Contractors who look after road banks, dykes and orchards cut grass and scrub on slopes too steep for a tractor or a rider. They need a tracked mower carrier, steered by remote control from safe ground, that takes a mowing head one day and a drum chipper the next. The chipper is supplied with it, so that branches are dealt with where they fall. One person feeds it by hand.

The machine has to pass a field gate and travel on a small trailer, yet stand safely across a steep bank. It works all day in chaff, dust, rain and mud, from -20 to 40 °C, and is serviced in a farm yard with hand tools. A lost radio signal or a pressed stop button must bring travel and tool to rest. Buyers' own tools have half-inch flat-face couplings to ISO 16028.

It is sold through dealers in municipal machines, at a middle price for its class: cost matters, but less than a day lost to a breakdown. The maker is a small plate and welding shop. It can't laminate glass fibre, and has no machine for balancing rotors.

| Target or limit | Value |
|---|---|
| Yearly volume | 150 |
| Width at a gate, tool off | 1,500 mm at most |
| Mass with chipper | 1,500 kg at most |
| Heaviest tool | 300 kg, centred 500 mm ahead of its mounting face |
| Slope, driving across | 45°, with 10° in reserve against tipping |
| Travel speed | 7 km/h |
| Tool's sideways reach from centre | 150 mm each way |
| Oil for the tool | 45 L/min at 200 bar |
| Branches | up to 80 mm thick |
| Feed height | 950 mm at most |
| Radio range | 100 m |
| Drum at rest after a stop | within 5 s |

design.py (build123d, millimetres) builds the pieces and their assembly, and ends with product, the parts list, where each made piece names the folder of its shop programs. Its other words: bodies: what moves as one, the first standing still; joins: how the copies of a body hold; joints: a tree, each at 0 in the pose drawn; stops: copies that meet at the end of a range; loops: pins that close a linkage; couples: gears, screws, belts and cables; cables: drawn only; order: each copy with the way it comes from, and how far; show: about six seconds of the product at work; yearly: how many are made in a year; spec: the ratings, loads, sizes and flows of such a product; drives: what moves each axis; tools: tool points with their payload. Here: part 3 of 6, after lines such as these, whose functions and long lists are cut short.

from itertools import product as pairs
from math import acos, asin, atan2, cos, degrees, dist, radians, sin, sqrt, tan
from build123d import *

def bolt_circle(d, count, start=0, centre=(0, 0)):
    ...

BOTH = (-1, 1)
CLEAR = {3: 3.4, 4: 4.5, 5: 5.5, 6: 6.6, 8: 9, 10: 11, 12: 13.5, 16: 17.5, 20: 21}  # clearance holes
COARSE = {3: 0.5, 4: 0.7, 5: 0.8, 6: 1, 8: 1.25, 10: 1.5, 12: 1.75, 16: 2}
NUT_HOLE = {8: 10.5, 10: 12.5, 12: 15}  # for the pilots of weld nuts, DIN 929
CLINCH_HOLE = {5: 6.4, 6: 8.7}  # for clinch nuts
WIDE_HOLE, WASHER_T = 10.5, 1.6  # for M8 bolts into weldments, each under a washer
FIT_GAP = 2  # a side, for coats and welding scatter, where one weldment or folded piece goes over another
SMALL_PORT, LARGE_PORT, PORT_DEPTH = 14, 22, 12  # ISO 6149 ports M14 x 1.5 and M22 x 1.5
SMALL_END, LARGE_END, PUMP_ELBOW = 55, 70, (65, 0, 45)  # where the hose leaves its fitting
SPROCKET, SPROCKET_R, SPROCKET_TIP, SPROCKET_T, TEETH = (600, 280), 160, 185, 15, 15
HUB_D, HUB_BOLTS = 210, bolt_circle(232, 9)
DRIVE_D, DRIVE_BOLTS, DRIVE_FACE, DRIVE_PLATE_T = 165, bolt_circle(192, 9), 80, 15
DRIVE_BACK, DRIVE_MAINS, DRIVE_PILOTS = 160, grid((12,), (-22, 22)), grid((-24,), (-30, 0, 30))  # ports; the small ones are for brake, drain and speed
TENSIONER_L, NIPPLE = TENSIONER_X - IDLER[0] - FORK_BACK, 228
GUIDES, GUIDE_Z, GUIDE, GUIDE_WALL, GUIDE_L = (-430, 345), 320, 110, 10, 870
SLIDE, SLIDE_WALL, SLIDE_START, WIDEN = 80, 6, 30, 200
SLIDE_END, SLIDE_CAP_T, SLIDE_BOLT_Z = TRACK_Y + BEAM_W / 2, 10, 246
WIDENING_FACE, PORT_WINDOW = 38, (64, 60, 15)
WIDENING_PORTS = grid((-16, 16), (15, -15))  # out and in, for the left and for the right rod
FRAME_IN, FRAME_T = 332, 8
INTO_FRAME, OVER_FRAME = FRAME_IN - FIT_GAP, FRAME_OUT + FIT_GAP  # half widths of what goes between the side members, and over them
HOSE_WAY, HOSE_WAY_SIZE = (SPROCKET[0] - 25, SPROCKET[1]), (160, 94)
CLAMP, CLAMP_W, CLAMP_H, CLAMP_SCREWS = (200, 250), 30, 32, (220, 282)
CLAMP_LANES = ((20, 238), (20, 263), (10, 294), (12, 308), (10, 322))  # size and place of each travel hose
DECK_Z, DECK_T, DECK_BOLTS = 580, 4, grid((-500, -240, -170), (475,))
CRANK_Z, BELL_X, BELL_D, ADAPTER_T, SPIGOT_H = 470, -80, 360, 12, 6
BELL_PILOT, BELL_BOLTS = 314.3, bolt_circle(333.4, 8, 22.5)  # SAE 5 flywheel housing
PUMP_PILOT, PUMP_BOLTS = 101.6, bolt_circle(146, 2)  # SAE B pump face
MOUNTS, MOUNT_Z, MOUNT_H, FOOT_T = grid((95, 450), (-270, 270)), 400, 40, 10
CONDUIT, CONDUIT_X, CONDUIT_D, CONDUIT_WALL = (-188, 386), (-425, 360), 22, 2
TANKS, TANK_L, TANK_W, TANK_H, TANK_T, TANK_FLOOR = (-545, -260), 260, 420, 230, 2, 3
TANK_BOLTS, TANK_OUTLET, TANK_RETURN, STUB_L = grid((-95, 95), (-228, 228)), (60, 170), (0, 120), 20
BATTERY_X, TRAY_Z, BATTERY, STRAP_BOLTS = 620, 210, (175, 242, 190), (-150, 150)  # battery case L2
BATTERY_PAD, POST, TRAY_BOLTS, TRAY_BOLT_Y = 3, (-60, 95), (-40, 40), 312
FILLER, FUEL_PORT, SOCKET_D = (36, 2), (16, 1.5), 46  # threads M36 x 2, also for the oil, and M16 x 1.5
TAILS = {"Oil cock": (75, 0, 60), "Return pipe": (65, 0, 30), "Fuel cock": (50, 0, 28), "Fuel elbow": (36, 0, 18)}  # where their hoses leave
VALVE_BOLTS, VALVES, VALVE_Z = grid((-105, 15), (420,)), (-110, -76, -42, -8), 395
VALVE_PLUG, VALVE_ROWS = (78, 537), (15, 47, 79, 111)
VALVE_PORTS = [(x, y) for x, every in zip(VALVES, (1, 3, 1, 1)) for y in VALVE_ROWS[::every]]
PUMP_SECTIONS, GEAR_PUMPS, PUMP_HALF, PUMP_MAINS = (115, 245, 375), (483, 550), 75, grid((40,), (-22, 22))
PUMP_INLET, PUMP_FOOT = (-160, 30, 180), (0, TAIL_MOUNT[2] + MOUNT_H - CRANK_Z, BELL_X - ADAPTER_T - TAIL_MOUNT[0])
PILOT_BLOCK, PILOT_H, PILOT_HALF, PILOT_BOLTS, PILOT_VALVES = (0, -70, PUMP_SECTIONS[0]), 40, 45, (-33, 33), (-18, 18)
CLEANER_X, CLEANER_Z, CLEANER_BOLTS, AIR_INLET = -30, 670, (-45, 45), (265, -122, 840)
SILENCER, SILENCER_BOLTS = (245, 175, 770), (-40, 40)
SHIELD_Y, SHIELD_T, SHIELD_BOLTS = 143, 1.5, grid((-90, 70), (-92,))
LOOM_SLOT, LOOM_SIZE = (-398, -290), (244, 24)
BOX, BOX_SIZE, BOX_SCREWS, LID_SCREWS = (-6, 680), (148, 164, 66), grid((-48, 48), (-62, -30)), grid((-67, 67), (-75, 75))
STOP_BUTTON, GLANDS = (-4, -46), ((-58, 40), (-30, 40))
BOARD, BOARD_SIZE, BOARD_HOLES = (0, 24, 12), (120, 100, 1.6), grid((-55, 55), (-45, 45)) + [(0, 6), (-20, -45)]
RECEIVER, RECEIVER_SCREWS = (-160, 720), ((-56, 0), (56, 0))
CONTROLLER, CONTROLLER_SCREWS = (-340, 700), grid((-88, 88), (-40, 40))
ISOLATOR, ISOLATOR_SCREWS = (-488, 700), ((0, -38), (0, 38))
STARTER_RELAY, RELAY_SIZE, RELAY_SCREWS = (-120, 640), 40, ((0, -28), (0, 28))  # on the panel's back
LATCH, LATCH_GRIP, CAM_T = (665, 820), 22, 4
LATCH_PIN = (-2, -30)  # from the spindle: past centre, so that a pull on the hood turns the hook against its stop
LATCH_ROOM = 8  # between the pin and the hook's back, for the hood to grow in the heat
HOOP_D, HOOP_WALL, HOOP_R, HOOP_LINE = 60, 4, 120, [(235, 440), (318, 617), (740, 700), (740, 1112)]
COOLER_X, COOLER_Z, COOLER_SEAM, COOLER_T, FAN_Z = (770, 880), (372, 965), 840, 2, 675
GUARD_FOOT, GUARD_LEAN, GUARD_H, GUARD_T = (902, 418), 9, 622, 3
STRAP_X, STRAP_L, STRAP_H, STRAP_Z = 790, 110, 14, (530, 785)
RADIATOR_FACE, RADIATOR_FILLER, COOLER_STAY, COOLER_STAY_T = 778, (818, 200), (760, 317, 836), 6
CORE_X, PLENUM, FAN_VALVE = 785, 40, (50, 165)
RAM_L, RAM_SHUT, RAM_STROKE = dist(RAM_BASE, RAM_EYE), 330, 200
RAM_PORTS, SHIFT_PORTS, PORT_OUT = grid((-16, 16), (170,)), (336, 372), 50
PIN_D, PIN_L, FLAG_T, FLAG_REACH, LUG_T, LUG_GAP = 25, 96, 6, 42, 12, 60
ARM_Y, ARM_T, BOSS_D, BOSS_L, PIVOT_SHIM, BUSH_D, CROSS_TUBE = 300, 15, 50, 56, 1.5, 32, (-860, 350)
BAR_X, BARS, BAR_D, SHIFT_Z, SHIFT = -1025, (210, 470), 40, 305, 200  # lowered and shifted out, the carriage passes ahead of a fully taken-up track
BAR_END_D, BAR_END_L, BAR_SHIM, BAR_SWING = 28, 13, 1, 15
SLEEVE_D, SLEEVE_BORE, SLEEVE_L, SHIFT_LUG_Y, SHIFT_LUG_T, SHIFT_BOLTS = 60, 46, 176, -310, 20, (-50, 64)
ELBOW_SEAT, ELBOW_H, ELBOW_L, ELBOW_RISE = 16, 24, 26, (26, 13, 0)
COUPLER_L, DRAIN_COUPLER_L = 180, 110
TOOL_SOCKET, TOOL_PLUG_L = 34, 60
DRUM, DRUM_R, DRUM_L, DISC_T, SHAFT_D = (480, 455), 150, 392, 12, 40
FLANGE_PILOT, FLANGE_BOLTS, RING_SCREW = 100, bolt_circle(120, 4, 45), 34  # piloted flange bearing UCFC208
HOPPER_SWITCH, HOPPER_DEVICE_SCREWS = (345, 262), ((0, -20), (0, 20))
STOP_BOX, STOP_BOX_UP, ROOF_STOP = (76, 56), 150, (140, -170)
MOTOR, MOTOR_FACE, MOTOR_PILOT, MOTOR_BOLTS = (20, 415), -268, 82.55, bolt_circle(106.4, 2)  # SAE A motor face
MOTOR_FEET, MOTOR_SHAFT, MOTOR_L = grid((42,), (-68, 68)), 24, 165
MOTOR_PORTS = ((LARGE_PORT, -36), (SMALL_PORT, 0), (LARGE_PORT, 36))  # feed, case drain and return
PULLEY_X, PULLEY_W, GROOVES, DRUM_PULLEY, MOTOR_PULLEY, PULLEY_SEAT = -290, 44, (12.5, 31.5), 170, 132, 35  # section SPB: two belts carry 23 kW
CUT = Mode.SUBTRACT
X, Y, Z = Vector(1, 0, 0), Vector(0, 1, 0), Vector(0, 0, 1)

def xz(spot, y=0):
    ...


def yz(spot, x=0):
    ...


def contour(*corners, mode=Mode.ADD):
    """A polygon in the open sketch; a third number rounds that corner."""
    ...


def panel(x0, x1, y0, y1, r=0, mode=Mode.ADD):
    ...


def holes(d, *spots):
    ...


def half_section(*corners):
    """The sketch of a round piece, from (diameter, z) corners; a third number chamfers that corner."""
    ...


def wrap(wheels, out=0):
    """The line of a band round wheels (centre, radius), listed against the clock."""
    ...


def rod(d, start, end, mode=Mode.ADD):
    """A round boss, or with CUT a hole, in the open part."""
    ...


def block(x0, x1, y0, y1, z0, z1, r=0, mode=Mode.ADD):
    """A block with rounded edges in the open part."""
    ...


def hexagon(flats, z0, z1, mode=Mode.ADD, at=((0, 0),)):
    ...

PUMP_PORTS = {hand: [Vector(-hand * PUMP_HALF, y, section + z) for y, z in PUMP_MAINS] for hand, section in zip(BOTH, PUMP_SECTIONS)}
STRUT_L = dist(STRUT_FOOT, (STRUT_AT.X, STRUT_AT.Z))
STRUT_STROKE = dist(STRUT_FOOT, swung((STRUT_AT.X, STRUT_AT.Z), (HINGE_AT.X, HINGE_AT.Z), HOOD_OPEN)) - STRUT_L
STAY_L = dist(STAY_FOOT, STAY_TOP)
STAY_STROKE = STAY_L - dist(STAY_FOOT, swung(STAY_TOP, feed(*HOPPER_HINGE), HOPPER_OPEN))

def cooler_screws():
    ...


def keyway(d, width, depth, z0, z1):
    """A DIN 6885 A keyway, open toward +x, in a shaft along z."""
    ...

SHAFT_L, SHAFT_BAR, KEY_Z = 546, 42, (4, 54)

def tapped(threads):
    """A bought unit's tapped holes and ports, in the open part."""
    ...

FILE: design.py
def make_widening_barrel():
    inside = GUIDE / 2 - GUIDE_WALL
    with BuildPart() as p:
        rod(60, Y * -(WIDEN + 70), Y * (WIDEN + 70))
        block(-WIDENING_FACE, WIDENING_FACE, -28, 28, -inside, 38, 2)
        for k in BOTH:
            rod(50.1, Y * 10 * k, Y * (WIDEN + 40) * k, CUT)
            rod(28.1, Y * 10 * k, Y * (WIDEN + 70) * k, CUT)
        tapped(WIDENING_THREADS)
    return p.part


def make_widening_rod():
    with BuildPart() as p:
        rod(50, Z * 10, Z * 40)
        rod(28, Z * 40, Z * SLIDE_END)
        rod(16, Z * SLIDE_END, Z * (SLIDE_END - 30), CUT)
    return p.part


def ram_eye(z):
    rod(46, (0, 1 - LUG_GAP / 2, z), (0, LUG_GAP / 2 - 1, z))
    rod(PIN_D + 0.04, (0, -LUG_GAP, z), (0, LUG_GAP, z), CUT)


def transfer_pipe(port, start, end, recess):
    """In the open part: the oil's way from a port down to a pipe, along the barrel, and into a recess beyond the piston's travel."""
    out, down = (end - recess).normalized(), (start - port).normalized()
    rod(10, start, end)
    rod(14, recess + out * 22, end + out * 6)
    rod(7, port, start + down * 3.5, CUT)
    rod(6, start, end, CUT)
    rod(7, end + out * 3.5, recess, CUT)


def make_lift_barrel():
    head, (_, valve) = 32 + 25 + RAM_STROKE, RAM_PORTS[0]
    with BuildPart() as p:
        revolve(half_section((0, 14), (50, 14, 3), (50, head + 32, 2), (25.1, head + 32), (25.1, head + 8), (33, head + 8), (33, head), (40.1, head), (40.1, 32), (28, 32), (28, 24), (0, 24)), Axis.Z)
        ram_eye(0)
        block(21, PORT_OUT, -30, 30, valve - 25, valve + 25, 1)  # load-holding valve
        for (y, z), recess in zip(RAM_PORTS, (28, head + 4)):
            transfer_pipe(Vector(PORT_OUT, y, z), Vector(27, y, z), Vector(27, y, recess), Z * recess)
        tapped(RAM_THREADS)
    return p.part


def make_lift_rod():
    piston = 32 + RAM_L - RAM_SHUT
    with BuildPart() as p:
        rod(40, Z * piston, Z * (piston + 25))
        rod(25, Z * piston, Z * (RAM_L - 16))
        ram_eye(RAM_L)
    return p.part


def make_shift_barrel():
    face, gland, cap, (pull, push) = ARM_Y + ARM_T / 2, 130 - SHIFT, 165 + SHIFT, SHIFT_PORTS
    with BuildPart() as p:
        rod(50, Y * (gland - 30), Y * (cap + 23))
        block(-28, 28, face, face + 12, SHIFT_BOLTS[0] - 16, SHIFT_BOLTS[1] + 16)
        for y in SHIFT_PORTS:
            rod(24, Y * y, (0, y, PORT_OUT))
        rod(40.1, Y * gland, Y * cap, CUT)
        rod(33, Y * (gland - 8), Y * (push + 4), CUT)
        rod(25.1, Y * (gland - 30), Y * gland, CUT)
        for z in SHIFT_BOLTS:
            rod(CLEAR[10], (0, face, z), (0, face + 12, z), CUT)
        transfer_pipe(Vector(0, pull, PORT_OUT), Vector(0, pull, 31), Vector(0, gland - 4, 31), Y * (gland - 4))
        rod(7, (0, push, PORT_OUT), Y * push, CUT)
        tapped(SHIFT_THREADS)
    return p.part


def make_shift_rod():
    with BuildPart() as p:
        rod(40, Y * 130, Y * 165)
        rod(25, Y * SHIFT_LUG_Y, Y * 130)
        rod(12, Y * SHIFT_LUG_Y, Y * (SHIFT_LUG_Y + 24), CUT)
    return p.part


def make_engine():
    foot = MOUNT_Z + MOUNT_H
    with BuildPart() as p:
        block(20, 470, -135, 135, 382, 590, 18)  # crankcase
        block(30, 460, -100, 100, 570, 735, 10)  # cylinders
        block(25, 465, -115, 115, 730, 815, 8)  # head
        block(45, 445, -80, 80, 800, 880, 24)  # rocker cover
        rod(45, (390, 0, 870), (390, 0, 900))  # oil filler
        block(35, 280, -115, 115, 235, 400, 22)  # deep sump
        rod(BELL_D, (BELL_X, 0, CRANK_Z), (25, 0, CRANK_Z))  # flywheel housing
        block(CLEANER_X - 35, CLEANER_X + 35, -65, 65, 630, CLEANER_Z)
        rod(300, (BELL_X, 0, CRANK_Z), (BELL_X + 45, 0, CRANK_Z), CUT)
        rod(BELL_PILOT + 0.08, (BELL_X, 0, CRANK_Z), (BELL_X + SPIGOT_H + 2, 0, CRANK_Z), CUT)
        block(460, 495, -125, 125, 405, 690, 14)  # timing case
        for d, z in ((140, CRANK_Z + 15), (110, 660)):  # crank and water pump pulleys
            rod(d, (490, 0, z), (525, 0, z))
        block(70, 420, -165, -105, 750, 805, 16)  # inlet manifold
        rod(48, (288, -135, 788), AIR_INLET)
        block(290, 450, -205, -95, 560, 680, 12)  # injection pump
        for x in (320, 365, 410):
            rod(16, (x, -175, 670), (x, -175, 730))
        for x in (110, 180, 250):  # ribs
            block(x - 6, x + 6, -118, 118, 580, 735)
        rod(80, (275, -130, 480), (275, -235, 480))  # oil filter
        block(80, 410, 105, SILENCER[1], 738, 802, 8)  # exhaust manifold
        for x in (MOUNTS[0][0], MOUNTS[2][0]):
            block(x - 32, x + 32, -300, 300, foot, foot + FOOT_T)
            block(x - 6, x + 6, -235, 235, foot, foot + 45)
        for x, y in MOUNTS:
            rod(CLEAR[10], (x, y, foot), (x, y, foot + FOOT_T), CUT)
        tapped(ENGINE_THREADS)
    return p.part


def make_starter():
    with BuildPart() as p:
        rod(80, (60, -185, 555), (225, -185, 555))
        block(50, 85, -185, -135, 520, 570)
        block(85, 120, -229, -181, 570, 636, 12)
    return p.part


def make_starter_solenoid():
    with BuildPart() as p:
        rod(36, (120, -205, 612), (250, -205, 612))
    return p.part


def make_alternator():
    with BuildPart() as p:
        rod(120, (370, 205, 560), (490, 205, 560))
        rod(65, (490, 205, 560), (525, 205, 560))
        block(390, 440, 135, 170, 535, 570)
    return p.part


def make_engine_belt():
    wheels = [((0, CRANK_Z + 15), 70), ((205, 560), 32.5), ((0, 660), 55)]
    with BuildPart() as p:
        with BuildSketch(Plane.YZ.offset(502)):
            add(Face(wrap(wheels, 4)))
            add(Face(wrap(wheels)), mode=CUT)
        extrude(amount=11)
    return p.part


def make_engine_mount():
    """Its cap hooks under the rim of its base, so that it holds with the rubber torn."""
    with BuildPart() as p:
        revolve(half_section((0, 0), (68, 0), (68, 4), (54, 6), (54, 14), (68, 14), (68, MOUNT_H, 3), (0, MOUNT_H)), Axis.Z)
        rod(10, Z * 0, Z * 16, CUT)
        rod(10, Z * MOUNT_H, Z * (MOUNT_H - 16), CUT)
    return p.part


def make_pump_coupling():  # its spline is drawn as a plain bore
    with BuildPart() as p:
        revolve(half_section((22, 0), (220, 0), (220, 12), (70, 16), (70, 38), (22, 38)), Axis.Z)
        for s in COUPLING_BOLTS:
            rod(CLEAR[8], (*s, 0), (*s, 20), CUT)
            rod(24, (*s, 8), (*s, 20), CUT)
    return p.part


def make_pump_stack():
    """Along z: two travel sections, the tool section, and a gear pump each for the cylinders and the fan; y is up."""
    with BuildPart() as p:
        with BuildSketch():
            SlotOverall(176, 60)
            Circle(62)
            holes(CLEAR[12], *PUMP_BOLTS)
        extrude(amount=14)
        rod(PUMP_PILOT, Z * -9, Z * 0)
        rod(22, Z * -48, Z * 0)
        rod(100, Z * 10, Z * 470)
        rod(80, Z * GEAR_PUMPS[0], Z * GEAR_PUMPS[1])
        for z in PUMP_SECTIONS:
            block(-PUMP_HALF, PUMP_HALF, -70, 70, z - 60, z + 60, 12)
            rod(34, (-60, 82, z), (60, 82, z))  # proportional coils
            block(55, PUMP_HALF, 73, 91, z - 10, z + 10, 2)  # keyed plug
        for z, half in zip(GEAR_PUMPS, (37, 28)):
            block(-48, 48, -55, 55, z - half, z + half, 12)
        x, y, z = PUMP_INLET
        rod(42, (0, y, z - 32), (x - 22, y, z - 32))  # suction elbow, with the hose's clamp
        rod(40, (x, y, z - 32), (x, y, z))
        rod(48, (x, y, z - 10), (x, y, z))
        rod(60, PUMP_FOOT, Vector(PUMP_FOOT) + Y * 10)
        tapped(PUMP_THREADS)
    return p.part


def make_pilot_valve_block():
    """On the pumps' charge port: one valve releases the track brakes, the other selects the high speed. Without current both vent."""
    with BuildPart() as p:
        block(-PILOT_HALF, PILOT_HALF, -38, 38, 0, PILOT_H, 2)
        for y in PILOT_VALVES:
            rod(32, (0, y, PILOT_H), (0, y, PILOT_H + 42))
        block(-8, 8, -20, 44, PILOT_H + 36, PILOT_H + 50, 2)  # keyed plug
        for x in PILOT_BOLTS:
            rod(CLEAR[8], (x, 0, 0), (x, 0, PILOT_H), CUT)
    return p.part


def make_air_cleaner():
    with BuildPart() as p:
        block(-30, 30, -60, 60, 0, 6)
        block(-24, 24, -22, 22, 0, 150)
        rod(140, (0, -150, 205), (0, 150, 205))
        rod(150, (0, -175, 205), (0, -130, 205))
        rod(148, (0, -20, 205), (0, 20, 205))  # band clamp
        rod(50, (0, -95, 205), (95, -95, 235))
        for y in CLEANER_BOLTS:
            rod(CLEAR[8], (0, y, 0), (0, y, 6), CUT)
    return p.part

def make_silencer():
    with BuildPart() as p:
        block(-55, 55, 0, 8, -26, 26)
        rod(44, (0, 0, 0), (0, 85, 0))
        rod(46, (0, 70, 15), (0, 70, -60))
        rod(116, (-190, 70, -92), (110, 70, -92))
        rod(42, (-150, 70, -92), (-150, 190, -110))
        rod(36, (-150, 140, -102.5), (-150, 191, -110.2), CUT)
        for x in SILENCER_BOLTS:
            rod(CLEAR[8], (x, 0, 0), (x, 8, 0), CUT)
        for t in SILENCER_THREADS:  # posts for the heat shield
            rod(18, t["from"], Vector(t["from"]) - Y * 20)
            rod(t["d"], t["from"], t["to"], CUT)
    return p.part


def air_ways(y0, y1):
    """The gaps between a core's flat tubes, in the open part."""
    with BuildSketch(Plane.YZ.offset(COOLER_X[0])) as gaps:
        with Locations(((y0 + y1) / 2, FAN_Z)), GridLocations(0, 16, 1, 26):
            Rectangle(y1 - y0, 10)
    extrude(gaps.sketch, COOLER_X[1] - COOLER_X[0], mode=CUT)


def make_radiator():
    half = INTO_FRAME - COOLER_T
    with BuildPart() as p:
        block(CORE_X, 865, 20 - half, 100, 450, 900)
        for z in (400, 895):
            block(780, 872, 15 - half, half - 15, z, z + 55, 8)
        for k in BOTH:
            block(RADIATOR_FACE, 878, *sorted((k * half, k * (half - 22))), 382, 955)
        tapped(RADIATOR_THREADS)
        air_ways(30 - half, 90)
    return p.part


def make_radiator_cap():
    with BuildPart() as p:
        revolve(half_section((0, 0), (40, 0), (40, 5), (52, 5), (52, 16, 3), (0, 16)), Axis.Z)
        block(-9, 9, -32, 32, 8, 15, 2)
    return p.part


def make_oil_cooler():
    with BuildPart() as p:
        block(CORE_X, 865, 104, INTO_FRAME - COOLER_T - 22, 455, 895)
        air_ways(114, 298)
    return p.part


def make_fan_motor():
    """With its shroud, a box that draws on the whole face of both cores; z points forward from that face."""
    rim, (side, valve) = PLENUM + 70, FAN_VALVE
    with BuildPart() as p:
        block(-300, 300, -219, 219, 0, PLENUM)
        block(-298, 298, -217, 217, 0, PLENUM - 2, mode=CUT)
        rod(432, Z * PLENUM, Z * rim)
        rod(422, Z * 0, Z * rim, CUT)
        for x, y in bolt_circle(428, 4, 45):
            rod(14, (0, 0, rim + 4), (x, y, rim - 2))
        with BuildSketch(Plane.XY.offset(rim - 3)):  # finger guard
            for r in range(202, 50, -13):
                Circle(r)
                Circle(r - 3, mode=CUT)
        extrude(amount=3)
        rod(100, Z * (rim - 10), Z * (rim + 2))
        rod(92, Z * (rim - 10), Z * valve)
        block(-side, side, -side, side, valve - 20, valve + 25, 3)  # reversing valve, 12 V 2 A, with a relief of 140 bar
        rod(30, (0, -side, valve), (0, -side - 45, valve))
        rod(20.1, Z * (rim - 10), Z * (rim + 32), CUT)
    return p.part


def make_fan():
    with BuildPart() as p:
        rod(120, Z * (PLENUM + 10), Z * (PLENUM + 54))
        rod(20, Z * (PLENUM + 52), Z * (PLENUM + 102))
        with Locations(*[Rot(0, 0, 360 * k / 7) * Pos(128, 0, PLENUM + 32) * Rot(28, 0, 0) for k in range(7)]):
            Box(156, 72, 4)
    return p.part


def make_valve_block():
    """Lift, side shift, left widening and right widening: each a 4/3 valve with two coils, and its check valves."""
    y, z = VALVE_PLUG
    with BuildPart() as p:
        block(-128, 40, 0, VALVE_ROWS[-1] + 15, VALVE_Z, 490, 3)
        for x in VALVES:
            for coil in (22, 58):
                rod(30, (x, coil, 490), (x, coil, 535))
            block(x - 8, x + 8, 14, y, z - 7, z + 7, 2)  # keyed plug
        tapped(VALVE_THREADS)
    return p.part


def make_oil_filters():
    """Two return cartridges on one head: for the pumps' cases and for the valves."""
    with BuildPart() as p:
        block(-128, 48, -100, 0, 400, 450, 4)
        for x in (-84, 4):
            rod(80, (x, -55, 400), (x, -55, 265))
        for s in VALVE_BOLTS:
            rod(8, xz(s), xz(s, -16), CUT)
    return p.part


def make_filler_cap():
    with BuildPart() as p:
        revolve(half_section((0, -16), (FILLER[0], -16, 1), (FILLER[0], 0), (62, 0), (62, 20, 4), (0, 20)), Axis.Z)
        for s in bolt_circle(72, 8):
            rod(18, (*s, 0), (*s, 20), CUT)
        rod(6, Z * -16, Z * -TANK_H)  # dipstick
    return p.part


def tank_fitting(port, flats, bore, hose, tail):
    """A screw-in elbow in the open part; its barbed tail lies under the hose's end and its clamp."""
    x, _, z = tail
    rod(port, Z * -16, Z * 0)
    hexagon(flats, 0, 9)
    rod(flats - 4, Z * 9, Z * (z + hose / 2 + 3))
    rod(hose - 4, Z * z, tail)
    rod(hose + 3, (x - 14, 0, z), tail)
    block(x - 13, x - 1, -9, 9, z + hose / 2, z + hose / 2 + 8, 2)
    rod(bore, Z * -16, Z * (z + bore / 2 + 0.5), CUT)
    rod(bore - 0.5, Z * z, tail, CUT)


def make_oil_cock():
    with BuildPart() as p:
        tank_fitting(FILLER[0], 50, 29, 42, TAILS["Oil cock"])
        rod(14, (0, 20, 30), (0, 34, 30))
        block(-8, 8, 31, 34, 22, 95)
    return p.part


def make_return_pipe():
    end = 35 - STUB_L - TANK_H
    with BuildPart() as p:
        tank_fitting(FILLER[0], 46, 20, 28, TAILS["Return pipe"])
        rod(32, Z * -16, Z * end)
        rod(29, Z * -16, Z * end, CUT)
    return p.part


def make_fuel_cock():
    with BuildPart() as p:
        tank_fitting(FUEL_PORT[0], 24, 6.5, 12, TAILS["Fuel cock"])
        revolve(half_section((0, 36), (50, 36), (50, 50), (44, 50), (44, 100, 6), (0, 100)), Axis.Z)  # filter bowl
        block(-26, -8, -3, 3, 16, 30, 2)
    return p.part


def make_fuel_elbow():
    with BuildPart() as p:
        tank_fitting(FUEL_PORT[0], 22, 6.5, 12, TAILS["Fuel elbow"])
    return p.part


def make_tube_plug():
    ribs = HOOP_D - 2 * HOOP_WALL + 0.08
    with BuildPart() as p:
        revolve(half_section((0, 0), (ribs - 5, 0), (ribs - 5, -16), (ribs, -16, 1), (ribs, 0), (HOOP_D, 0), (HOOP_D, 4, 1.5), (0, 4)), Axis.Z)
    return p.part


def make_battery():
    w, l, h = BATTERY
    with BuildPart() as p:
        block(-w / 2, w / 2, -l / 2, l / 2, 0, h, 5)
        for k in BOTH:
            x, y = POST[0], k * POST[1]
            block(-w / 2, x + 25, y - 30, y + 30, h - 22, h, mode=CUT)
            rod(18, (x, y, h - 22), (x, y, h - 3))
    return p.part


def make_battery_fuse():
    with BuildPart() as p:
        rod(28, Z * -16, Z * 0)
        rod(18, Z * -16, Z * 0, CUT)
        block(-25, 18, -22, 22, 0, 24, 3)
    return p.part


def make_battery_pad():
    with BuildPart() as p:
        block(-18, 18, -110, 110, 0, BATTERY_PAD)
    return p.part


def device(w, h, depth, screws):
    """A sealed case on a base plate with screw ears."""
    with BuildPart() as p:
        with BuildSketch():
            RectangleRounded(max(w, 2 * screws[-1][0] + 14), max(h, 2 * screws[-1][1] + 14), 5)
            holes(CLEAR[5], *screws)
        extrude(amount=6)
        block(1 - w / 2, w / 2 - 1, 1 - h / 2, h / 2 - 1, 0, depth, 5)
    return p.part


def make_radio_receiver():
    case = device(94, 84, 48, RECEIVER_SCREWS)
    with BuildPart() as p:
        add(case)
        rod(9, (25, 38, 22), (25, 150, 22))  # aerial
        rod(18, (-25, -38, 26), (-25, -50, 26))  # keyed plug
    return p.part


def make_controller():
    case = device(160, 116, 42, CONTROLLER_SCREWS)
    with BuildPart() as p:
        add(case)
        block(-60, 60, -70, -50, 10, 36, 3)  # keyed plug
        for x in range(-60, 61, 20):
            block(x - 2, x + 2, -45, 45, 40, 47)
    return p.part


def make_isolator():
    case = device(60, 60, 42, ISOLATOR_SCREWS)
    with BuildPart() as p:
        add(case)
        rod(40, Z * 40, Z * 46)
        block(-24, 24, -5, 5, 44, 56, 2)
    return p.part


def make_starter_relay():
    return device(RELAY_SIZE, RELAY_SIZE, RELAY_SIZE, RELAY_SCREWS)


def make_fuse_box():
    w, h, depth = BOX_SIZE
    with BuildPart() as p:
        with BuildSketch():
            RectangleRounded(w, h, 7)
            holes(CLEAR[5], *BOX_SCREWS)
        extrude(amount=depth)
        with BuildSketch(Plane.XY.offset(6)):
            Rectangle(w - 6, h - 6)
            holes(12, *LID_SCREWS)
        extrude(amount=depth, mode=CUT)
        for x, y in BOARD_HOLES:
            rod(7, (BOARD[0] + x, BOARD[1] + y, 3), (BOARD[0] + x, BOARD[1] + y, BOARD[2]))
        tapped(BOX_THREADS)
    return p.part


def make_fuse_box_lid():
    with BuildPart() as p:
        with BuildSketch():
            RectangleRounded(*BOX_SIZE[:2], 7)
            holes(CLEAR[4], *LID_SCREWS)
            holes(22, STOP_BUTTON)
        extrude(amount=5)
    return p.part


def make_stop_button():
    with BuildPart() as p:
        revolve(half_section((0, -32), (22, -32), (22, 0), (46, 0), (46, 3), (26, 5), (26, 16), (42, 18), (42, 30, 5), (0, 30)), Axis.Z)
    return p.part


def make_stop_box():
    half = STOP_BOX[0] / 2
    with BuildPart() as p:
        block(-half, half, -half, half, 0, STOP_BOX[1], 5)
        rod(18, (half - 2, 0, 14), (half + 14, 0, 14))  # gland
        tapped(STOP_BOX_THREADS)
    return p.part


def make_hopper_switch():
    """As the tongue leaves the slot, it turns a cam that forces both contacts open."""
    with BuildPart() as p:
        block(-18, 18, -32, 32, 0, 36, 3)
        block(-18, 6, -13, 13, 18, 28, mode=CUT)
        for _, y in HOPPER_DEVICE_SCREWS:
            rod(14, (16, y, 10), (28, y, 10))  # glands
            rod(6, (0, y, 0), (0, y, 17), CUT)
    return p.part


def make_switch_tongue():
    with BuildPart() as p:
        block(-12, 10, -14, 14, 0, 14, 1)
        block(-7.5, -4.5, -8, 8, 14, 36)
        rod(8, Z * 0, Z * 12, CUT)
    return p.part


def make_tool_socket():
    """With the tool's plug in it."""
    with BuildPart() as p:
        revolve(half_section((0, -20), (16, -20), (16, 0), (24, 0), (24, 14), (28, 14, 1), (28, 32, 1), (22, 32), (20, 50), (12, TOOL_PLUG_L), (0, TOOL_PLUG_L)), Axis.Z)
    return p.part


def make_cable_gland():
    with BuildPart() as p:
        rod(20, Z * -6, Z * 16)
        hexagon(24, 0, 10)
        rod(14, Z * -6, Z * 16, CUT)
    return p.part


def edge_grommet(length, width, plate):
    with BuildPart() as p:
        for z, t, lip in ((-plate - 2, 2, 8), (-plate, plate, 0), (0, 2, 8)):
            with BuildSketch(Plane.XY.offset(z)):
                SlotOverall(length + lip, width + lip)
                SlotOverall(length - 5, width - 5, mode=CUT)
            extrude(amount=t)
    return p.part


def make_loom_grommet():
    return edge_grommet(*LOOM_SIZE, DECK_T)


def make_hose_grommet():
    return edge_grommet(*HOSE_WAY_SIZE, FRAME_T)


def make_hose_clamp():  # both halves and the cover plate are drawn as one
    with BuildPart() as p:
        with BuildSketch(Plane.YZ):
            panel(CLAMP_SCREWS[0] - 8, FRAME_IN - 2, -CLAMP_H / 2, CLAMP_H / 2, 3)
            for d, y in CLAMP_LANES:
                holes(d, (y, 0))
        extrude(amount=CLAMP_W / 2, both=True)
        for y in CLAMP_SCREWS:
            rod(CLEAR[6], (0, y, -CLAMP_H), (0, y, CLAMP_H), CUT)
    return p.part


def hose_union(port, stud, swivel):
    """In the open part: a stud that screws into a port, and the hose's swivel nut on it."""
    rod(port, Z * -PORT_DEPTH, Z * 34)
    hexagon(stud, 0, 8)
    hexagon(swivel, 17, 30)


def make_small_hose_end():
    with BuildPart() as p:
        hose_union(SMALL_PORT, 19, 17)
        rod(18, Z * 32, Z * SMALL_END)
        rod(6, Z * -PORT_DEPTH, Z * SMALL_END, CUT)
    return p.part


def make_large_hose_end():
    with BuildPart() as p:
        hose_union(LARGE_PORT, 27, 27)
        rod(28, Z * 32, Z * LARGE_END)
        rod(11, Z * -PORT_DEPTH, Z * LARGE_END, CUT)
    return p.part


def make_pump_elbow():
    reach, _, height = PUMP_ELBOW
    with BuildPart() as p:
        hose_union(LARGE_PORT, 27, 27)
        block(-12, 12, -12, 12, height - 12, height + 12, 2)
        rod(18, Z * height, PUMP_ELBOW)
        rod(28, (reach - 38, 0, height), PUMP_ELBOW)
        rod(12, Z * -PORT_DEPTH, Z * (height + 6), CUT)
        rod(11, Z * height, PUMP_ELBOW, CUT)
    return p.part


def make_conduit_grommet():
    bore = CONDUIT_D - 2 * CONDUIT_WALL + 0.2
    with BuildPart() as p:
        revolve(half_section((12, -12), (bore, -12, 1), (bore, 0), (CONDUIT_D - 1, 0), (CONDUIT_D - 1, 4), (12, 4, 1)), Axis.Z)
    return p.part


def make_beacon():
    with BuildPart() as p:
        revolve(half_section((0, -18), (12, -18), (12, 0), (74, 0), (74, 8), (68, 9), (64, 28, 6), (0, 30)), Axis.Z)
    return p.part


def make_beacon_gasket():
    """2 thick, squeezed to 1.5 at the stem and 1.7 at the rim by the roof's crown"""
    with BuildPart() as p:
        revolve(half_section((12, -0.25), (60, -0.25), (60, 1.75), (12, 1.75)), Axis.Z)
    return p.part


def work_lamp(hand):
    with BuildPart() as p:
        block(-14, 14, *sorted((0, 4 * hand)), -14, 32)
        block(-14, 14, *sorted((0, 36 * hand)), 26, 32)
        rod(14, (0, 30 * hand, 30), (0, 30 * hand, 50))
        rod(52, (-22, 30 * hand, 70), (14, 30 * hand, 70))
        add(Solid.make_cone(26, 14, 18, Plane((14, 30 * hand, 70), z_dir=X)))
        rod(44, (-22, 30 * hand, 70), (-19, 30 * hand, 70), CUT)
        rod(CLEAR[8], Y * -4, Y * 4, CUT)
    return p.part


def make_left_work_lamp():
    return work_lamp(-1)


def make_right_work_lamp():
    return work_lamp(1)


def make_tool_coupler():
    """Both halves of a flat-face coupling, with the hose's ferrule."""
    with BuildPart() as p:
        revolve(half_section((0, -27), (20, -27), (20, 0), (34, 0), (34, 30), (40, 30, 2), (40, 78, 2), (30, 78), (30, 112), (22, 116), (22, 130), (28, 130), (28, COUPLER_L, 2), (0, COUPLER_L)), Axis.Z)
        hexagon(34, 0, 14)
        hexagon(32, 96, 110)
    return p.part


def make_drain_coupler():
    with BuildPart() as p:
        revolve(half_section((0, -27), (16, -27), (16, 0), (28, 0), (28, 22), (32, 22, 1), (32, 62, 1), (24, 62), (24, DRAIN_COUPLER_L, 2), (0, DRAIN_COUPLER_L)), Axis.Z)
    return p.part


def elbow(d, flats, depth):
    """A swivel nut with a right-angle hose tail toward +x."""
    with BuildPart() as p:
        hexagon(flats, 0, depth + 2)
        block(-d / 2 - 1, d / 2 + 1, -d / 2 - 1, d / 2 + 1, depth, ELBOW_H + d / 2 + 1, 3)
        rod(d + 1, Z * ELBOW_H, (ELBOW_L, 0, ELBOW_H))
        rod(d, Z * 0, Z * depth, CUT)
    return p.part


def make_tool_elbow():
    return elbow(20, 27, 12)


def make_drain_elbow():
    return elbow(16, 22, 12)


def make_tow_pin():
    with BuildPart() as p:
        revolve(half_section((0, -112), (20, -112, 3), (20, 0), (32, 0), (32, 16, 4), (0, 16)), Axis.Z)
        rod(6, (0, -12, -102), (0, 12, -102), CUT)
    return p.part


def make_linch_pin():
    with BuildPart() as p:
        rod(6.02, Z * -32, Z * 0)
        rod(11, Z * 0, Z * 8)
    return p.part


def make_rubber_strap():
    """Screwed down by its eyelet; the other eye is pulled by its tab over the stud's head."""
    seat = FIT_GAP + GUARD_T + 2
    with BuildPart() as p:
        with BuildSketch(Plane.XY.offset(seat)):
            panel(0, STRAP_L + 28, -8, 8, 4)
        extrude(amount=6)
        for x, z, bore in ((0, 0, CLEAR[6]), (STRAP_L, seat, 9)):
            rod(26, (x, 0, z), (x, 0, STRAP_H))
            rod(bore, (x, 0, 0), (x, 0, STRAP_H), CUT)
    return p.part


def make_strap_stud():
    with BuildPart() as p:
        revolve(half_section((0, -8), (6, -8), (6, 0), (15, 0), (15, 2), (9, 2), (9, 9), (12, 9), (12, 13, 2), (0, 13)), Axis.Z)
        hexagon(4, 9, 13, CUT)
    return p.part


def make_hood_buffer():
    with BuildPart() as p:
        block(-25, 25, -8, 8, -12, 6, 1.5)
        block(-25, 25, -4, 4, -12, 0, mode=CUT)
    return p.part


def make_latch_body():
    with BuildPart() as p:
        revolve(half_section((14.1, 4), (30, 4, 2), (30, 0), (22, 0), (22, -LATCH_GRIP), (14.1, -LATCH_GRIP)), Axis.Z)
    return p.part


def make_latch_nut():
    with BuildPart() as p:
        hexagon(27, 0, 5)
        rod(22, Z * 0, Z * 5, CUT)
    return p.part


def make_latch_spindle():
    with BuildPart() as p:
        rod(14, Z * -(LATCH_GRIP + 0.1), Z * 5)
        block(-11, 11, -3, 3, 4.1, 16, 1.5)
        block(-4, 4, -4, 4, -LATCH_GRIP - CAM_T, -LATCH_GRIP)
        rod(5, Z * -(LATCH_GRIP + CAM_T), Z * (14 - LATCH_GRIP - CAM_T), CUT)
    return p.part


def make_latch_cam():
    """A hook whose toe passes under the pin."""
    back, toe = LATCH_PIN[0] - 5 - LATCH_ROOM, LATCH_PIN[1] - 5.4
    spine = back - 12
    with BuildPart() as p:
        with BuildSketch():
            contour((spine, 11, 10), (11, 11, 10), (11, -11, 10), (back, -20, 4), (back, toe, 4), (4, toe), (12, toe - 3), (12, toe - 10, 3), (spine, toe - 10, 12))
            Rectangle(8.1, 8.1, mode=CUT)
        extrude(amount=CAM_T / 2, both=True)
    return p.part


def strut_eye(z):
    rod(18, (0, -4.5, z), (0, 4.5, z))
    rod(10.1, (0, -5, z), (0, 5, z), CUT)


def make_gas_strut_tube():
    with BuildPart() as p:
        revolve(half_section((0, 7), (8, 7), (8, 50), (22, 50, 2), (22, 240, 2), (8.1, 240), (8.1, 125 + STRUT_STROKE), (18.1, 125 + STRUT_STROKE), (18.1, 105), (0, 105)), Axis.Z)
        strut_eye(0)
    return p.part


def make_gas_strut_rod():
    with BuildPart() as p:
        rod(18, Z * 110, Z * 125)
        rod(8, Z * 120, Z * (STRUT_L - 7))
        strut_eye(STRUT_L)
    return p.part


def make_hopper_stay_tube():
    floor = 87 - STAY_STROKE
    with BuildPart() as p:
        revolve(half_section((0, 7), (8, 7), (8, 22), (22, 22, 2), (22, 112, 2), (10.1, 112), (10.1, 103), (18.1, 103), (18.1, floor), (0, floor)), Axis.Z)
        strut_eye(0)
    return p.part


def make_hopper_stay_rod():
    with BuildPart() as p:
        rod(18, Z * 90, Z * 100)
        rod(10, Z * 95, Z * (STAY_L - 22))
        rod(8, Z * 95, Z * (STAY_L - 7))
        strut_eye(STAY_L)
    return p.part


def make_shoulder_screw():  # ISO 7379, 10 x 10
    with BuildPart() as p:
        revolve(half_section((0, -11), (8, -11), (8, 0), (10, 0), (10, 10), (16, 10), (16, 17, 0.8), (0, 17)), Axis.Z)
        hexagon(5, 13, 17, CUT)
    return p.part


def make_star_knob():  # DIN 6336, M8 x 16
    with BuildPart() as p:
        with BuildSketch(Plane.XY.offset(12)):
            Circle(20)
            holes(11, *bolt_circle(44, 7))
        extrude(amount=13)
        rod(16, Z * 0, Z * 12)
        rod(8, Z * -16, Z * 0)
    return p.part


def make_drum_bearing_housing():
    with BuildPart() as p:
        with BuildSketch():
            Circle(72.5)
            holes(14, *FLANGE_BOLTS)
        extrude(amount=15)
        revolve(half_section((0, -10), (FLANGE_PILOT, -10, 1), (FLANGE_PILOT, 0), (92, 0), (90, 26, 3), (0, 26)), Axis.Z)
        rod(54.1, Z * -10, Z * 26, CUT)
    return p.part


def make_drum_bearing_ring():
    with BuildPart() as p:
        rod(54, Z * -8, Z * 41)
        rod(SHAFT_D + 0.02, Z * -8, Z * 41, CUT)
        rod(8, (0, 0, RING_SCREW), (30, 0, RING_SCREW), CUT)
    return p.part


def make_chipper_motor():
    """z points along its shaft."""
    with BuildPart() as p:
        with BuildSketch():
            SlotOverall(130, 40)
            Circle(48)
            holes(CLEAR[10], *MOTOR_BOLTS)
        extrude(amount=-14)
        rod(MOTOR_PILOT, Z * 0, Z * 6)
        block(-40, 40, -48, 48, -125, -10, 14)
        block(-36, 36, -55, 55, -MOTOR_L, -120, 3)  # brake valve: when the feed stops it shuts the return, and the motor pumps over its relief
        for y in (-20, 20):
            rod(22, (36, y, 25 - MOTOR_L), (54, y, 25 - MOTOR_L))
        rod(30.1, Z * -40, Z * 6, CUT)
        tapped(MOTOR_THREADS)
    return p.part


def make_chipper_motor_shaft():
    seat = MOTOR_FACE - PULLEY_X
    with BuildPart() as p:
        rod(30, Z * -40, Z * seat)
        rod(MOTOR_SHAFT - 0.02, Z * seat, Z * (seat + PULLEY_W + 14))
        keyway(MOTOR_SHAFT, 8, 4, seat + KEY_Z[0], seat + KEY_Z[1])
    return p.part


def pulley(pitch, bore, key, key_top):
    d = pitch + 7
    grooves = [c for z in GROOVES for c in ((d, z - 8.15), (d - 35, z - 2.8), (d - 35, z + 2.8), (d, z + 8.15))]
    with BuildPart() as p:
        revolve(half_section((bore, 0, 0.5), (d, 0), *grooves, (d, PULLEY_W), (bore + 24, PULLEY_W), (bore + 24, PULLEY_W + 14), (bore, PULLEY_W + 14)), Axis.Z)
        block(0, bore / 2 + key_top, -key / 2, key / 2, 0, PULLEY_W + 14, mode=CUT)
        rod(8, (0, 0, PULLEY_W + 7), (0, 40, PULLEY_W + 7), CUT)
    return p.part


def make_drum_pulley():
    return pulley(DRUM_PULLEY, PULLEY_SEAT, 10, 3.3)


def make_motor_pulley():
    return pulley(MOTOR_PULLEY, MOTOR_SHAFT, 8, 3.3)


def key(width, height):
    with BuildPart() as p:
        with BuildSketch(Plane.YZ):
            SlotOverall(KEY_Z[1] - KEY_Z[0], width, rotation=90)
        extrude(amount=height)
    return p.part


def make_drum_key():
    return key(10, 8)


def make_motor_key():
    return key(8, 7)


def make_v_belt():
    line = wrap([(MOTOR, MOTOR_PULLEY / 2), (DRUM, DRUM_PULLEY / 2)])
    with BuildPart() as p:
        with BuildSketch(Plane(line.position_at(0), line.tangent_at(0).cross(Z), line.tangent_at(0))):
            contour((3.5, -8.15), (3.5, 8.15), (-9.5, 4.2), (-9.5, -4.2))
        sweep(path=line)
    return p.part


# ---------------------------------------------------------------- standard parts
FLATS = {6: 10, 8: 13, 10: 16, 12: 18, 16: 24, 20: 30}


def make_bolt(d, length):  # ISO 4017
    with BuildPart() as p:
        hexagon(FLATS[d], 0, {6: 4, 8: 5.3, 10: 6.4, 12: 7.5, 16: 10}[d])
        rod(d, Z * -length, Z * 0)
    return p.part


def make_cap_screw(d, length):  # ISO 4762
    head, socket = {3: (5.5, 2.5), 4: (7, 3), 5: (8.5, 4), 6: (10, 5), 10: (16, 8), 12: (18, 10)}[d]
    with BuildPart() as p:
        rod(head, Z * 0, Z * d)
        rod(d, Z * -length, Z * 0)
        hexagon(socket, d / 2, d, CUT)
    return p.part


def make_button_screw(d, length):  # ISO 7380
    with BuildPart() as p:
        revolve(half_section((0, -length), (d, -length), (d, 0), (1.75 * d, 0), (1.7 * d, 0.2 * d), (1.3 * d, 0.45 * d), (d, 0.55 * d), (0, 0.55 * d)), Axis.Z)
        hexagon({6: 4, 8: 5}[d], 0.2 * d, d, CUT)
    return p.part


def make_countersunk_screw(d, length):  # ISO 10642
    with BuildPart() as p:
        revolve(half_section((0, -length), (d, -length), (d, -0.62 * d), (2.24 * d, 0), (0, 0)), Axis.Z)
        hexagon(0.6 * d, -0.4 * d, 0, CUT)
    return p.part


def make_set_screw(d, length):  # ISO 4026
    with BuildPart() as p:
        rod(d, Z * -length, Z * 0)
        hexagon(d / 2, -3, 0, CUT)
    return p.part


def nut(d, height):
    with BuildPart() as p:
        hexagon(FLATS[d], 0, height)
        rod(d, Z * 0, Z * height, CUT)
    return p.part


def make_lock_nut(d):  # ISO 7040
    return nut(d, 1.15 * d)


def make_thin_nut(d):  # ISO 4035
    return nut(d, d / 2)


def make_weld_nut(d):  # DIN 929
    flats, height = {8: (14, 6.5), 10: (17, 8), 12: (19, 10)}[d]
    with BuildPart() as p:
        hexagon(flats, 0, height)
        rod(NUT_HOLE[d] - 0.2, Z * -1, Z * 0)
        rod(d, Z * -1, Z * height, CUT)
    return p.part


def make_clinch_nut(d):
    shank, (body, height) = CLINCH_HOLE[d], {5: (8.7, 2), 6: (11, 4)}[d]
    with BuildPart() as p:
        revolve(half_section((d, -0.9), (shank, -0.9), (shank, 0), (body, 0), (body, height), (d, height)), Axis.Z)
    return p.part


def make_wing_nut(d):  # DIN 315
    with BuildPart() as p:
        with BuildSketch(Plane.XZ):
            wing = [(7, 3.5), (20, 14), (19, 18.5), (14, 20.8), (6, 10)]
            contour(*wing, *[(-x, z) for x, z in wing[::-1]])
        extrude(amount=1.6, both=True)
        add(Solid.make_cone(d, 0.8 * d, 1.3 * d))
        rod(d, Z * 0, Z * 20, CUT)
    return p.part


def flat_ring(bore, outside, t):
    with BuildPart() as p:
        rod(outside, Z * 0, Z * t)
        rod(bore, Z * 0, Z * t, CUT)
    return p.part


def make_washer(d):  # ISO 7089
    return flat_ring(*{6: (6.4, 12, 1.6), 8: (8.4, 16, WASHER_T), 10: (10.5, 20, 2), 12: (13, 24, 2.5), 16: (17, 30, 3)}[d])


def make_bar_shim_ring():  # DIN 988, stacked from 0.1 to 2.5 thick to suit the welded arms
    return flat_ring(BAR_END_D, BAR_D, BAR_SHIM)


def make_pivot_shim_ring():  # DIN 988, picked to leave 0.5 of end play
    return flat_ring(PIN_D, PIN_D + 10, PIVOT_SHIM)


def make_friction_washer():
    return flat_ring(8.4, 24, FIT_GAP)


def thread(d, mouth, way, depth, pitch=None, male=False):
    return {"male": male, "d": d, "pitch": pitch or COARSE[d], "from": tuple(Vector(mouth)), "to": tuple(Vector(mouth) + way * depth)}


def ports(d, mouths, way):
    return [thread(d, mouth, way, PORT_DEPTH + 1, 1.5) for mouth in mouths]


COUPLING_BOLTS = bolt_circle(190, 4, 45)
DRIVE_THREADS = [thread(12, (*s, -DRIVE_FACE), Z, 24) for s in DRIVE_BOLTS]
DRIVE_THREADS += ports(LARGE_PORT, [(*s, -DRIVE_BACK) for s in DRIVE_MAINS], Z) + ports(SMALL_PORT, [(*s, -DRIVE_BACK) for s in DRIVE_PILOTS], Z)
WIDENING_THREADS = [thread(10, (22 * k, 0, GUIDE_WALL - GUIDE / 2), Z, 19) for k in BOTH] + ports(SMALL_PORT, [yz(s, WIDENING_FACE) for s in WIDENING_PORTS], -X)
RAM_THREADS = ports(SMALL_PORT, [yz(s, PORT_OUT) for s in RAM_PORTS], -X)
SHIFT_THREADS = ports(SMALL_PORT, [(0, y, PORT_OUT) for y in SHIFT_PORTS], -Z)
VALVE_THREADS = [thread(8, xz(s), Y, 16) for s in VALVE_BOLTS] + ports(SMALL_PORT, [(*s, VALVE_Z) for s in VALVE_PORTS], Z)
MOTOR_THREADS = [t for d, y in MOTOR_PORTS for t in ports(d, [(0, y, -MOTOR_L)], Z)]
ENGINE_THREADS = ([thread(10, (BELL_X, y, CRANK_Z + z), X, 22) for y, z in BELL_BOLTS] + [thread(8, (BELL_X + 45, y, CRANK_Z + z), X, 16) for y, z in COUPLING_BOLTS]
                  + [thread(8, (CLEANER_X, y, CLEANER_Z), -Z, 18) for y in CLEANER_BOLTS] + [thread(8, Vector(SILENCER) + X * x, -Y, 16) for x in SILENCER_BOLTS])
RADIATOR_THREADS = [thread(d, xz(s, k * (INTO_FRAME - COOLER_T)), Y * -k, 18) for k in BOTH for d, s in cooler_screws()]
RADIATOR_THREADS += [thread(8, (RADIATOR_FACE, k * COOLER_STAY[1], COOLER_STAY[2]), X, 20) for k in BOTH]
PUMP_THREADS = [thread(10, PUMP_FOOT, Y, 15)] + [thread(8, Vector(PILOT_BLOCK) + X * x, Y, 18) for x in PILOT_BOLTS]
PUMP_THREADS += [t for hand in BOTH for t in ports(LARGE_PORT, PUMP_PORTS[hand], X * hand)]
SILENCER_THREADS = [thread(8, xz(s, SHIELD_Y), -Y, 14) for s in SHIELD_BOLTS]
STOP_BOX_THREADS = [thread(22, Z * STOP_BOX[1], -Z, 34, 1.5)] + [thread(6, s, Z, 17) for s in HOPPER_DEVICE_SCREWS]
BOX_THREADS = ([thread(4, (x, y, BOX_SIZE[2]), -Z, 14) for x, y in LID_SCREWS] + [thread(3, Vector(BOARD) + Vector(x, y), -Z, 9) for x, y in BOARD_HOLES]
               + [thread(20, (k * BOX_SIZE[0] / 2, *s), X * -k, 3, 1.5) for k, s in pairs(BOTH, GLANDS)])


# ---------------------------------------------------------------- parts list
GREY, ORANGE, YELLOW, BLACK, SILVER, ZINC = "#383c44 paint", "#e8602c paint", "#f0b030 paint", "black paint", "#9aa6b4 paint", "zinc steel"
S355, S235, DC01, C45 = "structural steel S355", "mild steel S235", "steel DC01", "steel C45"
PIECES = {}


def made(material, finish, names):
    for name in names.split(", "):
        PIECES[name] = {"folder": name.lower().replace(" ", "_"), "material": material, "finish": finish}


def bought(what, **parts):
    for name, (finish, grams, *more) in parts.items():
        PIECES[name.replace("_", " ")] = {"bought": what, "finish": finish, "grams": grams, "material": "steel", **{"threads" if isinstance(m, list) else "material": m for m in more}}


made(S355, GREY, "Side member, Cross guide, Pivot lug, Ram lug, Beam top, Beam side, Roller post, Slide, Slide cap, Drive plate, Drive rib, Bulkhead, Fork rail, Fork guide, Fork cheek, Fork back, "
     "Bogie cheek, Bogie stop, Bogie hub, Boss washer, Derailment guard, Lift arm, Arm boss, Lift tube, Lift lug, Shift sleeve, Carriage rib, Shift lug, Tool plate, Pump adapter, Engine bracket, Pump bracket, Tray lug, Clamp bracket")
made(S235, GREY, "Rear plate, Cable conduit, Battery tray, Belly guard, Deck, Hinge lug, Hood hinge, Hood rib, Electrics panel, Tank floor, Tank shell, Tank end, Tank baffle, Suction duct, Filler neck, Hose stub, Fuel stub")
made(S235, ZINC, "Tow jaw, Coupler bracket, Battery strap, Guard sleeve, Stay sleeve, Swivel spacer, Knife shim, Gusset shim, Packing shim")
made(S355, ZINC, "Lift pin, Pin flag, Bogie axle")
made(C45, ZINC, "Roller spacer, Top spacer, Idler spacer, Roller axle, Top axle, Idler axle")
made(C45, BLACK, "Roller, Idler")
made(S355, BLACK, "Idler hub")
made(C45, "chrome", "Shift bar")
made("wear steel 450 HB", BLACK, "Sprocket")
made("acetal (POM)", "black plastic", "Wear pad")
made(S235, ORANGE, "Roll bar, Gusset, Cooler stay, Rear guard, Chaff screen, Hood rest")
made(DC01, SILVER, "Cooler housing, Cooler cap")
made("ASA", "#3fbe38 plastic", "Hood")
made("ASA", "#25232e plastic", "Hood inset")
made("FR4", "green plastic", "Relay board")
made(S235, YELLOW, "Chipper base, Base rib, Base floor, Stay lug, Chipper mount, Mount hook, Mount guide, Mount cheek, Drum wall, Drum pan, Throat floor, Throat hood, Throat ear, Throat lug, Switch lug, Guard post, Drum lid, Lid skirt, Lid lug, "
     "Hopper floor, Hopper roof, Hopper front side, Hopper rear side, Hopper brow, Hopper bow, Bow foot, Hopper ear, Hopper lug, Curtain strip, "
     "Duct wall, Duct side, Swivel flange, Swivel keeper, Swivel stop, Spout finger, Spout ring, Spout cheek, Spout back, Spout front, Deflector")
made(S355, YELLOW, "Anvil, Anvil backing, Ear pad")
made(S235, BLACK, "Fan guard, Belt guard, Belt guard back, Motor bracket, Drum shell, Chip pocket, Balance weight")
made(S355, BLACK, "Drum shaft, Drum disc, Knife seat, Knife stop")
made("tool steel O1", "blackened steel", "Knife, Counter knife")
made("stainless steel 304", "stainless steel", "Swivel shim, Pad shim, Heat shield")
made("rubber EPDM", "black rubber", "Curtain")
made("rubber NBR", "black rubber", "Guide wiper")
made(S355, GREY, "Bar keeper")

bought("rubber track 250 x 72 x 50, steel cords and links", Track=("black rubber", 56000, "rubber"))
bought("hydraulic final drive 2100 N m: two-speed piston motor 25/15 cc, planetary reducer 25:1, spring brake 85 N m, taper roller bearings, face seal",
       Drive_motor=(GREY, 15000, DRIVE_THREADS), Drive_hub=("#4a525c paint", 19000, [thread(12, (*s, -SPROCKET_T / 2), -Z, 21.9) for s in HUB_BOLTS]))
bought("track tensioner: grease cylinder actuator with check valve and recoil spring, 90 stroke",
       Tensioner_body=(BLACK, 4700, [thread(12, Z * 0, Z, 24)]), Tensioner_rod=("chrome", 980, [thread(12, Z * TENSIONER_L, -Z, 26)]))
bought("double hydraulic cylinder 50/28, 2 x 200 stroke, 180 bar, with wipers and pilot check valves",
       Widening_barrel=(BLACK, 6200, WIDENING_THREADS), Widening_rod=("chrome", 3200, [thread(16, Z * SLIDE_END, -Z, 30)]))
bought("hydraulic cylinder 40/25 x 200, 180 bar, double acting, with load-holding valve piped to both ends", Lift_barrel=(BLACK, 2800, RAM_THREADS), Lift_rod=("chrome", 1720))
bought("hydraulic cylinder 40/25 x 400, 180 bar, double acting, flange mount, rod end piped to the cap", Shift_barrel=(BLACK, 4100, SHIFT_THREADS), Shift_rod=("chrome", 2000, [thread(12, Y * SHIFT_LUG_Y, Y, 24)]))
bought("diesel engine, 3 cylinders, 1.6 L, 28 kW at 3000 rpm, with 12 V 1.4 kW starter, 55 A alternator, fuel solenoid, throttle actuator, oil and coolant sensors",
       Engine=("#26262c paint", 148000, "cast iron", ENGINE_THREADS), Starter=(BLACK, 3600), Starter_solenoid=(ZINC, 600), Alternator=("aluminium", 3800), Engine_belt=("black rubber", 60, "rubber"))
bought("flexible flywheel coupling, splined SAE B 13T", Pump_coupling=(BLACK, 2600))
bought("hydraulic pump stack SAE B: 2 x 16 cc travel and 18 cc tool piston pumps with 12 V proportional coils, charge pump, 5 cc and 3.5 cc gear pumps", Pump_stack=(BLACK, 43200, "cast iron", PUMP_THREADS))
bought("hydraulic pilot manifold with two 3/2 solenoid valves 12 V 1.5 A, spring return, 25 bar", Pilot_valve_block=("aluminium", 1300, "aluminium"))
bought("captive rubber engine mount 68 x 40, M10, interlocked cups, 3 mm travel", Engine_mount=("black rubber", 380, [thread(10, Z * 0, Z, 16), thread(10, Z * MOUNT_H, -Z, 16)]))
bought("dry air cleaner 140, with band clamp and foot", Air_cleaner=("black plastic", 2200, "PA6-GF30"))
bought("exhaust silencer 116 x 300", Silencer=("stainless steel", 4500, "stainless steel", SILENCER_THREADS))

bought("cooling pack: radiator with expansion space and 90 kPa cap, oil cooler and reversing fan 420 with hydraulic gear motor 4 cc",
       Radiator=(BLACK, 14000, "aluminium", RADIATOR_THREADS), Radiator_cap=(ZINC, 70), Oil_cooler=("aluminium", 6000, "aluminium"), Fan_motor=(BLACK, 7700), Fan=("black plastic", 1100, "PA6-GF30"))
bought("hydraulic valve block, four 4/3 sections, eight 12 V 2 A solenoids, 180 bar relief", Valve_block=("blackened steel", 11000, VALVE_THREADS))
bought("twin spin-on oil filter 10 micron, with blockage switch", Oil_filters=(BLACK, 3600, [thread(8, xz(s), -Y, 16) for s in VALVE_BOLTS]))
bought("filler cap M36 x 2 with NBR seal, dipstick and roll-over breather", Filler_cap=("black plastic", 90, "PA6", [thread(FILLER[0], Z * 0, -Z, 16, FILLER[1], True)]))
OIL_THREAD, FUEL_THREAD = ([thread(d, Z * 0, -Z, 16, pitch, True)] for d, pitch in (FILLER, FUEL_PORT))
bought("angle ball cock M36 x 2, adjustable, with O-ring, 32 mm hose barb and clamp", Oil_cock=("brass", 780, "brass", OIL_THREAD))
bought("tank return elbow M36 x 2, adjustable, with O-ring, dip pipe, 22 mm hose barb and clamp", Return_pipe=(ZINC, 620, OIL_THREAD))
bought("diesel cock M16 x 1.5, adjustable, with O-ring, 10 micron filter, water trap, 8 mm hose barb and clamp", Fuel_cock=("aluminium", 220, "aluminium", FUEL_THREAD))
bought("elbow M16 x 1.5, adjustable, with O-ring, 8 mm hose barb and clamp", Fuel_elbow=(ZINC, 80, FUEL_THREAD))
bought("ribbed tube plug 60", Tube_plug=("black plastic", 18, "LDPE"))
bought("AGM starter battery 12 V 60 Ah, case L2", Battery=("black plastic", 17500, "PP"))
bought("battery terminal clamp with cover, fused 250 A for the starter and 80 A for the alternator", Battery_fuse=("red plastic", 140, "brass"))
bought("self-adhesive rubber strip 36 x 3", Battery_pad=("black rubber", 28, "rubber EPDM"))
bought("radio receiver 434 MHz, 150 m, 12 V 3 W, CAN, with two safety contacts, IP67", Radio_receiver=("#9a96a8 plastic", 450, "PA6-GF30"))
bought("mobile controller 12 V, CAN, 24 protected outputs of 3 A in two banks, two stop inputs, tilt sensor, IP67", Controller=("black plastic", 800, "PA6-GF30"))
bought("battery isolator switch 12 V 300 A with 40 A fused tap, surface mount", Isolator=("red plastic", 220, "PA6-GF30"))
bought("starter relay 12 V 70 A, 150 A inrush, with 50 A fuse, coil 0.3 A, IP67", Starter_relay=("black plastic", 110, "PA6-GF30"))
bought("enclosure 148 x 164 x 66, IP66, with breather", Fuse_box=("#3c4a44 plastic", 380, "PA6-GF30", BOX_THREADS))
bought("enclosure lid 148 x 164 with seal", Fuse_box_lid=("#3c4a44 plastic", 150, "PA6-GF30"))
bought("emergency stop button 22 mm, latching, 2 NC contacts 12 V 6 A, IP67", Stop_button=("red plastic", 60, "PA6-GF30", [thread(22, Z * 0, -Z, 14, 1.5, True)]))
bought("push-button enclosure 76 x 76 x 56, one hole, with gland, IP66", Stop_box=("yellow paint", 260, "aluminium", STOP_BOX_THREADS))
bought("guard interlock switch, tongue operated, 2 positive-opening contacts 12 V 6 A, two glands, IP67", Hopper_switch=(BLACK, 160, "zinc", STOP_BOX_THREADS[1:]))
bought("coded tongue for hinged guards, M8 foot", Switch_tongue=("stainless steel", 70, "stainless steel", [thread(8, Z * 0, Z, 12)]))
bought("keyed 4-pole bulkhead socket M16 with plug, 12 V 5 A, IP67", Tool_socket=("black plastic", 60, "brass", [thread(16, Z * 0, -Z, 20, 1.5, True)]))
bought("cable gland M20 with multi-hole seal", Cable_gland=("black plastic", 10, "PA6", [thread(20, Z * 0, -Z, 6, 1.5, True)]))
bought("LED flashing beacon 12 V 6 W", Beacon=("#f09020 plastic", 140, "PC", [thread(12, Z * 0, -Z, 18, male=True)]))
bought("rubber sealing washer 60 x 12 x 2", Beacon_gasket=("black rubber", 6, "rubber EPDM"))
bought("LED work lamp 12 V 10 W, left bracket", Left_work_lamp=("aluminium", 260, "aluminium"))
bought("LED work lamp 12 V 10 W, right bracket", Right_work_lamp=("aluminium", 260, "aluminium"))
bought("flat-face quick coupling ISO 16028, 1/2 inch, bulkhead", Tool_coupler=(ZINC, 850, [thread(20, Z * 0, -Z, 27, 1.5, True)]))
bought("flat-face quick coupling ISO 16028, 3/8 inch, bulkhead", Drain_coupler=(ZINC, 400, [thread(16, Z * 0, -Z, 27, 1.5, True)]))
bought("swivel hose elbow M20 x 1.5", Tool_elbow=(ZINC, 120, [thread(20, Z * 0, Z, 12, 1.5)]))
bought("swivel hose elbow M16 x 1.5", Drain_elbow=(ZINC, 75, [thread(16, Z * 0, Z, 12, 1.5)]))
SMALL_STUD, LARGE_STUD = ([thread(d, Z * 0, -Z, PORT_DEPTH, 1.5, True)] for d in (SMALL_PORT, LARGE_PORT))
bought("crimped hose end 8L with swivel nut, on a stud M14 x 1.5 with O-ring", Small_hose_end=(ZINC, 75, SMALL_STUD))
bought("crimped hose end 15L with swivel nut, on a stud M22 x 1.5 with O-ring", Large_hose_end=(ZINC, 210, LARGE_STUD))
bought("crimped hose elbow 15L with swivel nut, on a stud M22 x 1.5 with O-ring", Pump_elbow=(ZINC, 300, LARGE_STUD))
bought("multi-line hose clamp, PP, five ways, with steel cover plate", Hose_clamp=("black plastic", 150, "PP"))
bought("shim ring DIN 988 28 x 40 x 1", Bar_shim_ring=(ZINC, 5))
bought("shim ring DIN 988 25 x 35 x 1.5", Pivot_shim_ring=(ZINC, 6))
bought("friction washer 8.4 x 24 x 2, nylon", Friction_washer=("black plastic", 1, "PA6"))
bought("rubber edge grommet for 4 mm plate", Loom_grommet=("black rubber", 25, "rubber EPDM"))
bought("rubber edge grommet for 8 mm plate", Hose_grommet=("black rubber", 25, "rubber EPDM"))
bought("rubber end grommet for 22 x 2 tube", Conduit_grommet=("black rubber", 4, "rubber EPDM"))
for size, height, weight in ((8, 6.5, 6), (10, 8, 10), (12, 10, 14)):
    bought(f"weld nut DIN 929 M{size}, unplated", **{f"Weld_nut_M{size}": ("steel", weight, [thread(size, Z * -1, Z, height + 1)])})
bought("hitch pin 20 x 112", Tow_pin=(ZINC, 370))
bought("linch pin 6", Linch_pin=(ZINC, 13))
bought("rubber tension strap, 95 free and 110 hooked, with one steel eyelet", Rubber_strap=("black rubber", 30, "rubber EPDM"))
bought("mushroom stud M6 for rubber straps", Strap_stud=("blackened steel", 10, [thread(6, Z * 0, -Z, 8, male=True)]))
bought("push-on edge buffer for 8 mm plate", Hood_buffer=("black rubber", 12, "rubber EPDM"))
bought("quarter-turn wing latch with detent", Latch_body=("chrome", 48, "zinc", [thread(22, Z * 0, -Z, LATCH_GRIP, 1.5, True)]), Latch_spindle=("chrome", 40, "zinc", [thread(5, Z * -(LATCH_GRIP + CAM_T), Z, 14)]))
bought("latch hook cam 45, square 8", Latch_cam=(ZINC, 35))
bought("panel nut M22 x 1.5", Latch_nut=(ZINC, 10, [thread(22, Z * 0, Z, 5, 1.5)]))
bought("locking gas strut 600 N, with friction brake", Gas_strut_tube=(BLACK, 260), Gas_strut_rod=("chrome", 130))
bought("gas strut 1000 N, 60 stroke, oil damped both ways", Hopper_stay_tube=(BLACK, 130), Hopper_stay_rod=("chrome", 80))
bought("shoulder screw ISO 7379 10 x 10", Shoulder_screw=(ZINC, 20, [thread(8, Z * 0, -Z, 11, male=True)]))
bought("star knob screw DIN 6336 M8 x 16", Star_knob=("black plastic", 30, [thread(8, Z * 0, -Z, 16, male=True)]))
bought("piloted flanged ball bearing UCFC208", Drum_bearing_housing=(BLACK, 1500, "cast iron"), Drum_bearing_ring=("steel", 400, [thread(8, (27, 0, RING_SCREW), -X, 7)]))
bought("hydraulic gear motor 19 cc, SAE A, 250 bar, 15 kW, with outboard bearing and brake valve: spring-closed overcentre, 200 bar cross-line relief, anti-cavitation check",
       Chipper_motor=(BLACK, 6200, "cast iron", MOTOR_THREADS), Chipper_motor_shaft=("steel", 340))
bought("V-belt pulley SPB 170 x 2, bore 35 with keyway", Drum_pulley=("blackened steel", 4600, "cast iron", [thread(8, (0, PULLEY_SEAT / 2 + 12, PULLEY_W + 7), -Y, 12)]))
bought("V-belt pulley SPB 132 x 2, bore 24 with keyway", Motor_pulley=("blackened steel", 3200, "cast iron", [thread(8, (0, MOTOR_SHAFT / 2 + 12, PULLEY_W + 7), -Y, 12)]))
bought("parallel key DIN 6885 A 10 x 8 x 50", Drum_key=("steel", 30))
bought("parallel key DIN 6885 A 8 x 7 x 50", Motor_key=("steel", 21))
bought("V-belt XPB 1400", V_belt=("black rubber", 260, "rubber"))
bought("flanged bronze bush 25 x 32 x 27 with graphite plugs, self-lubricating", Pivot_bush=("bronze", 80, "phosphor bronze"))
bought("flanged bronze bush 40 x 46 x 27 with graphite plugs, self-lubricating", Shift_bush=("bronze", 105, "phosphor bronze"))
bought("sealed ball bearing 6205-2RS", Bearing_inner_ring=("steel", 42), Bearing_outer_ring=("steel", 86))
bought("spherical roller bearing 22205 E, 44 kN static", Idler_bearing_inner_ring=("steel", 60), Idler_bearing_outer_ring=("steel", 120))
bought("rotary shaft lip seal DIN 3760 AS 32 x 52 x 7, NBR", Shaft_seal=("black rubber", 18, "rubber NBR"))
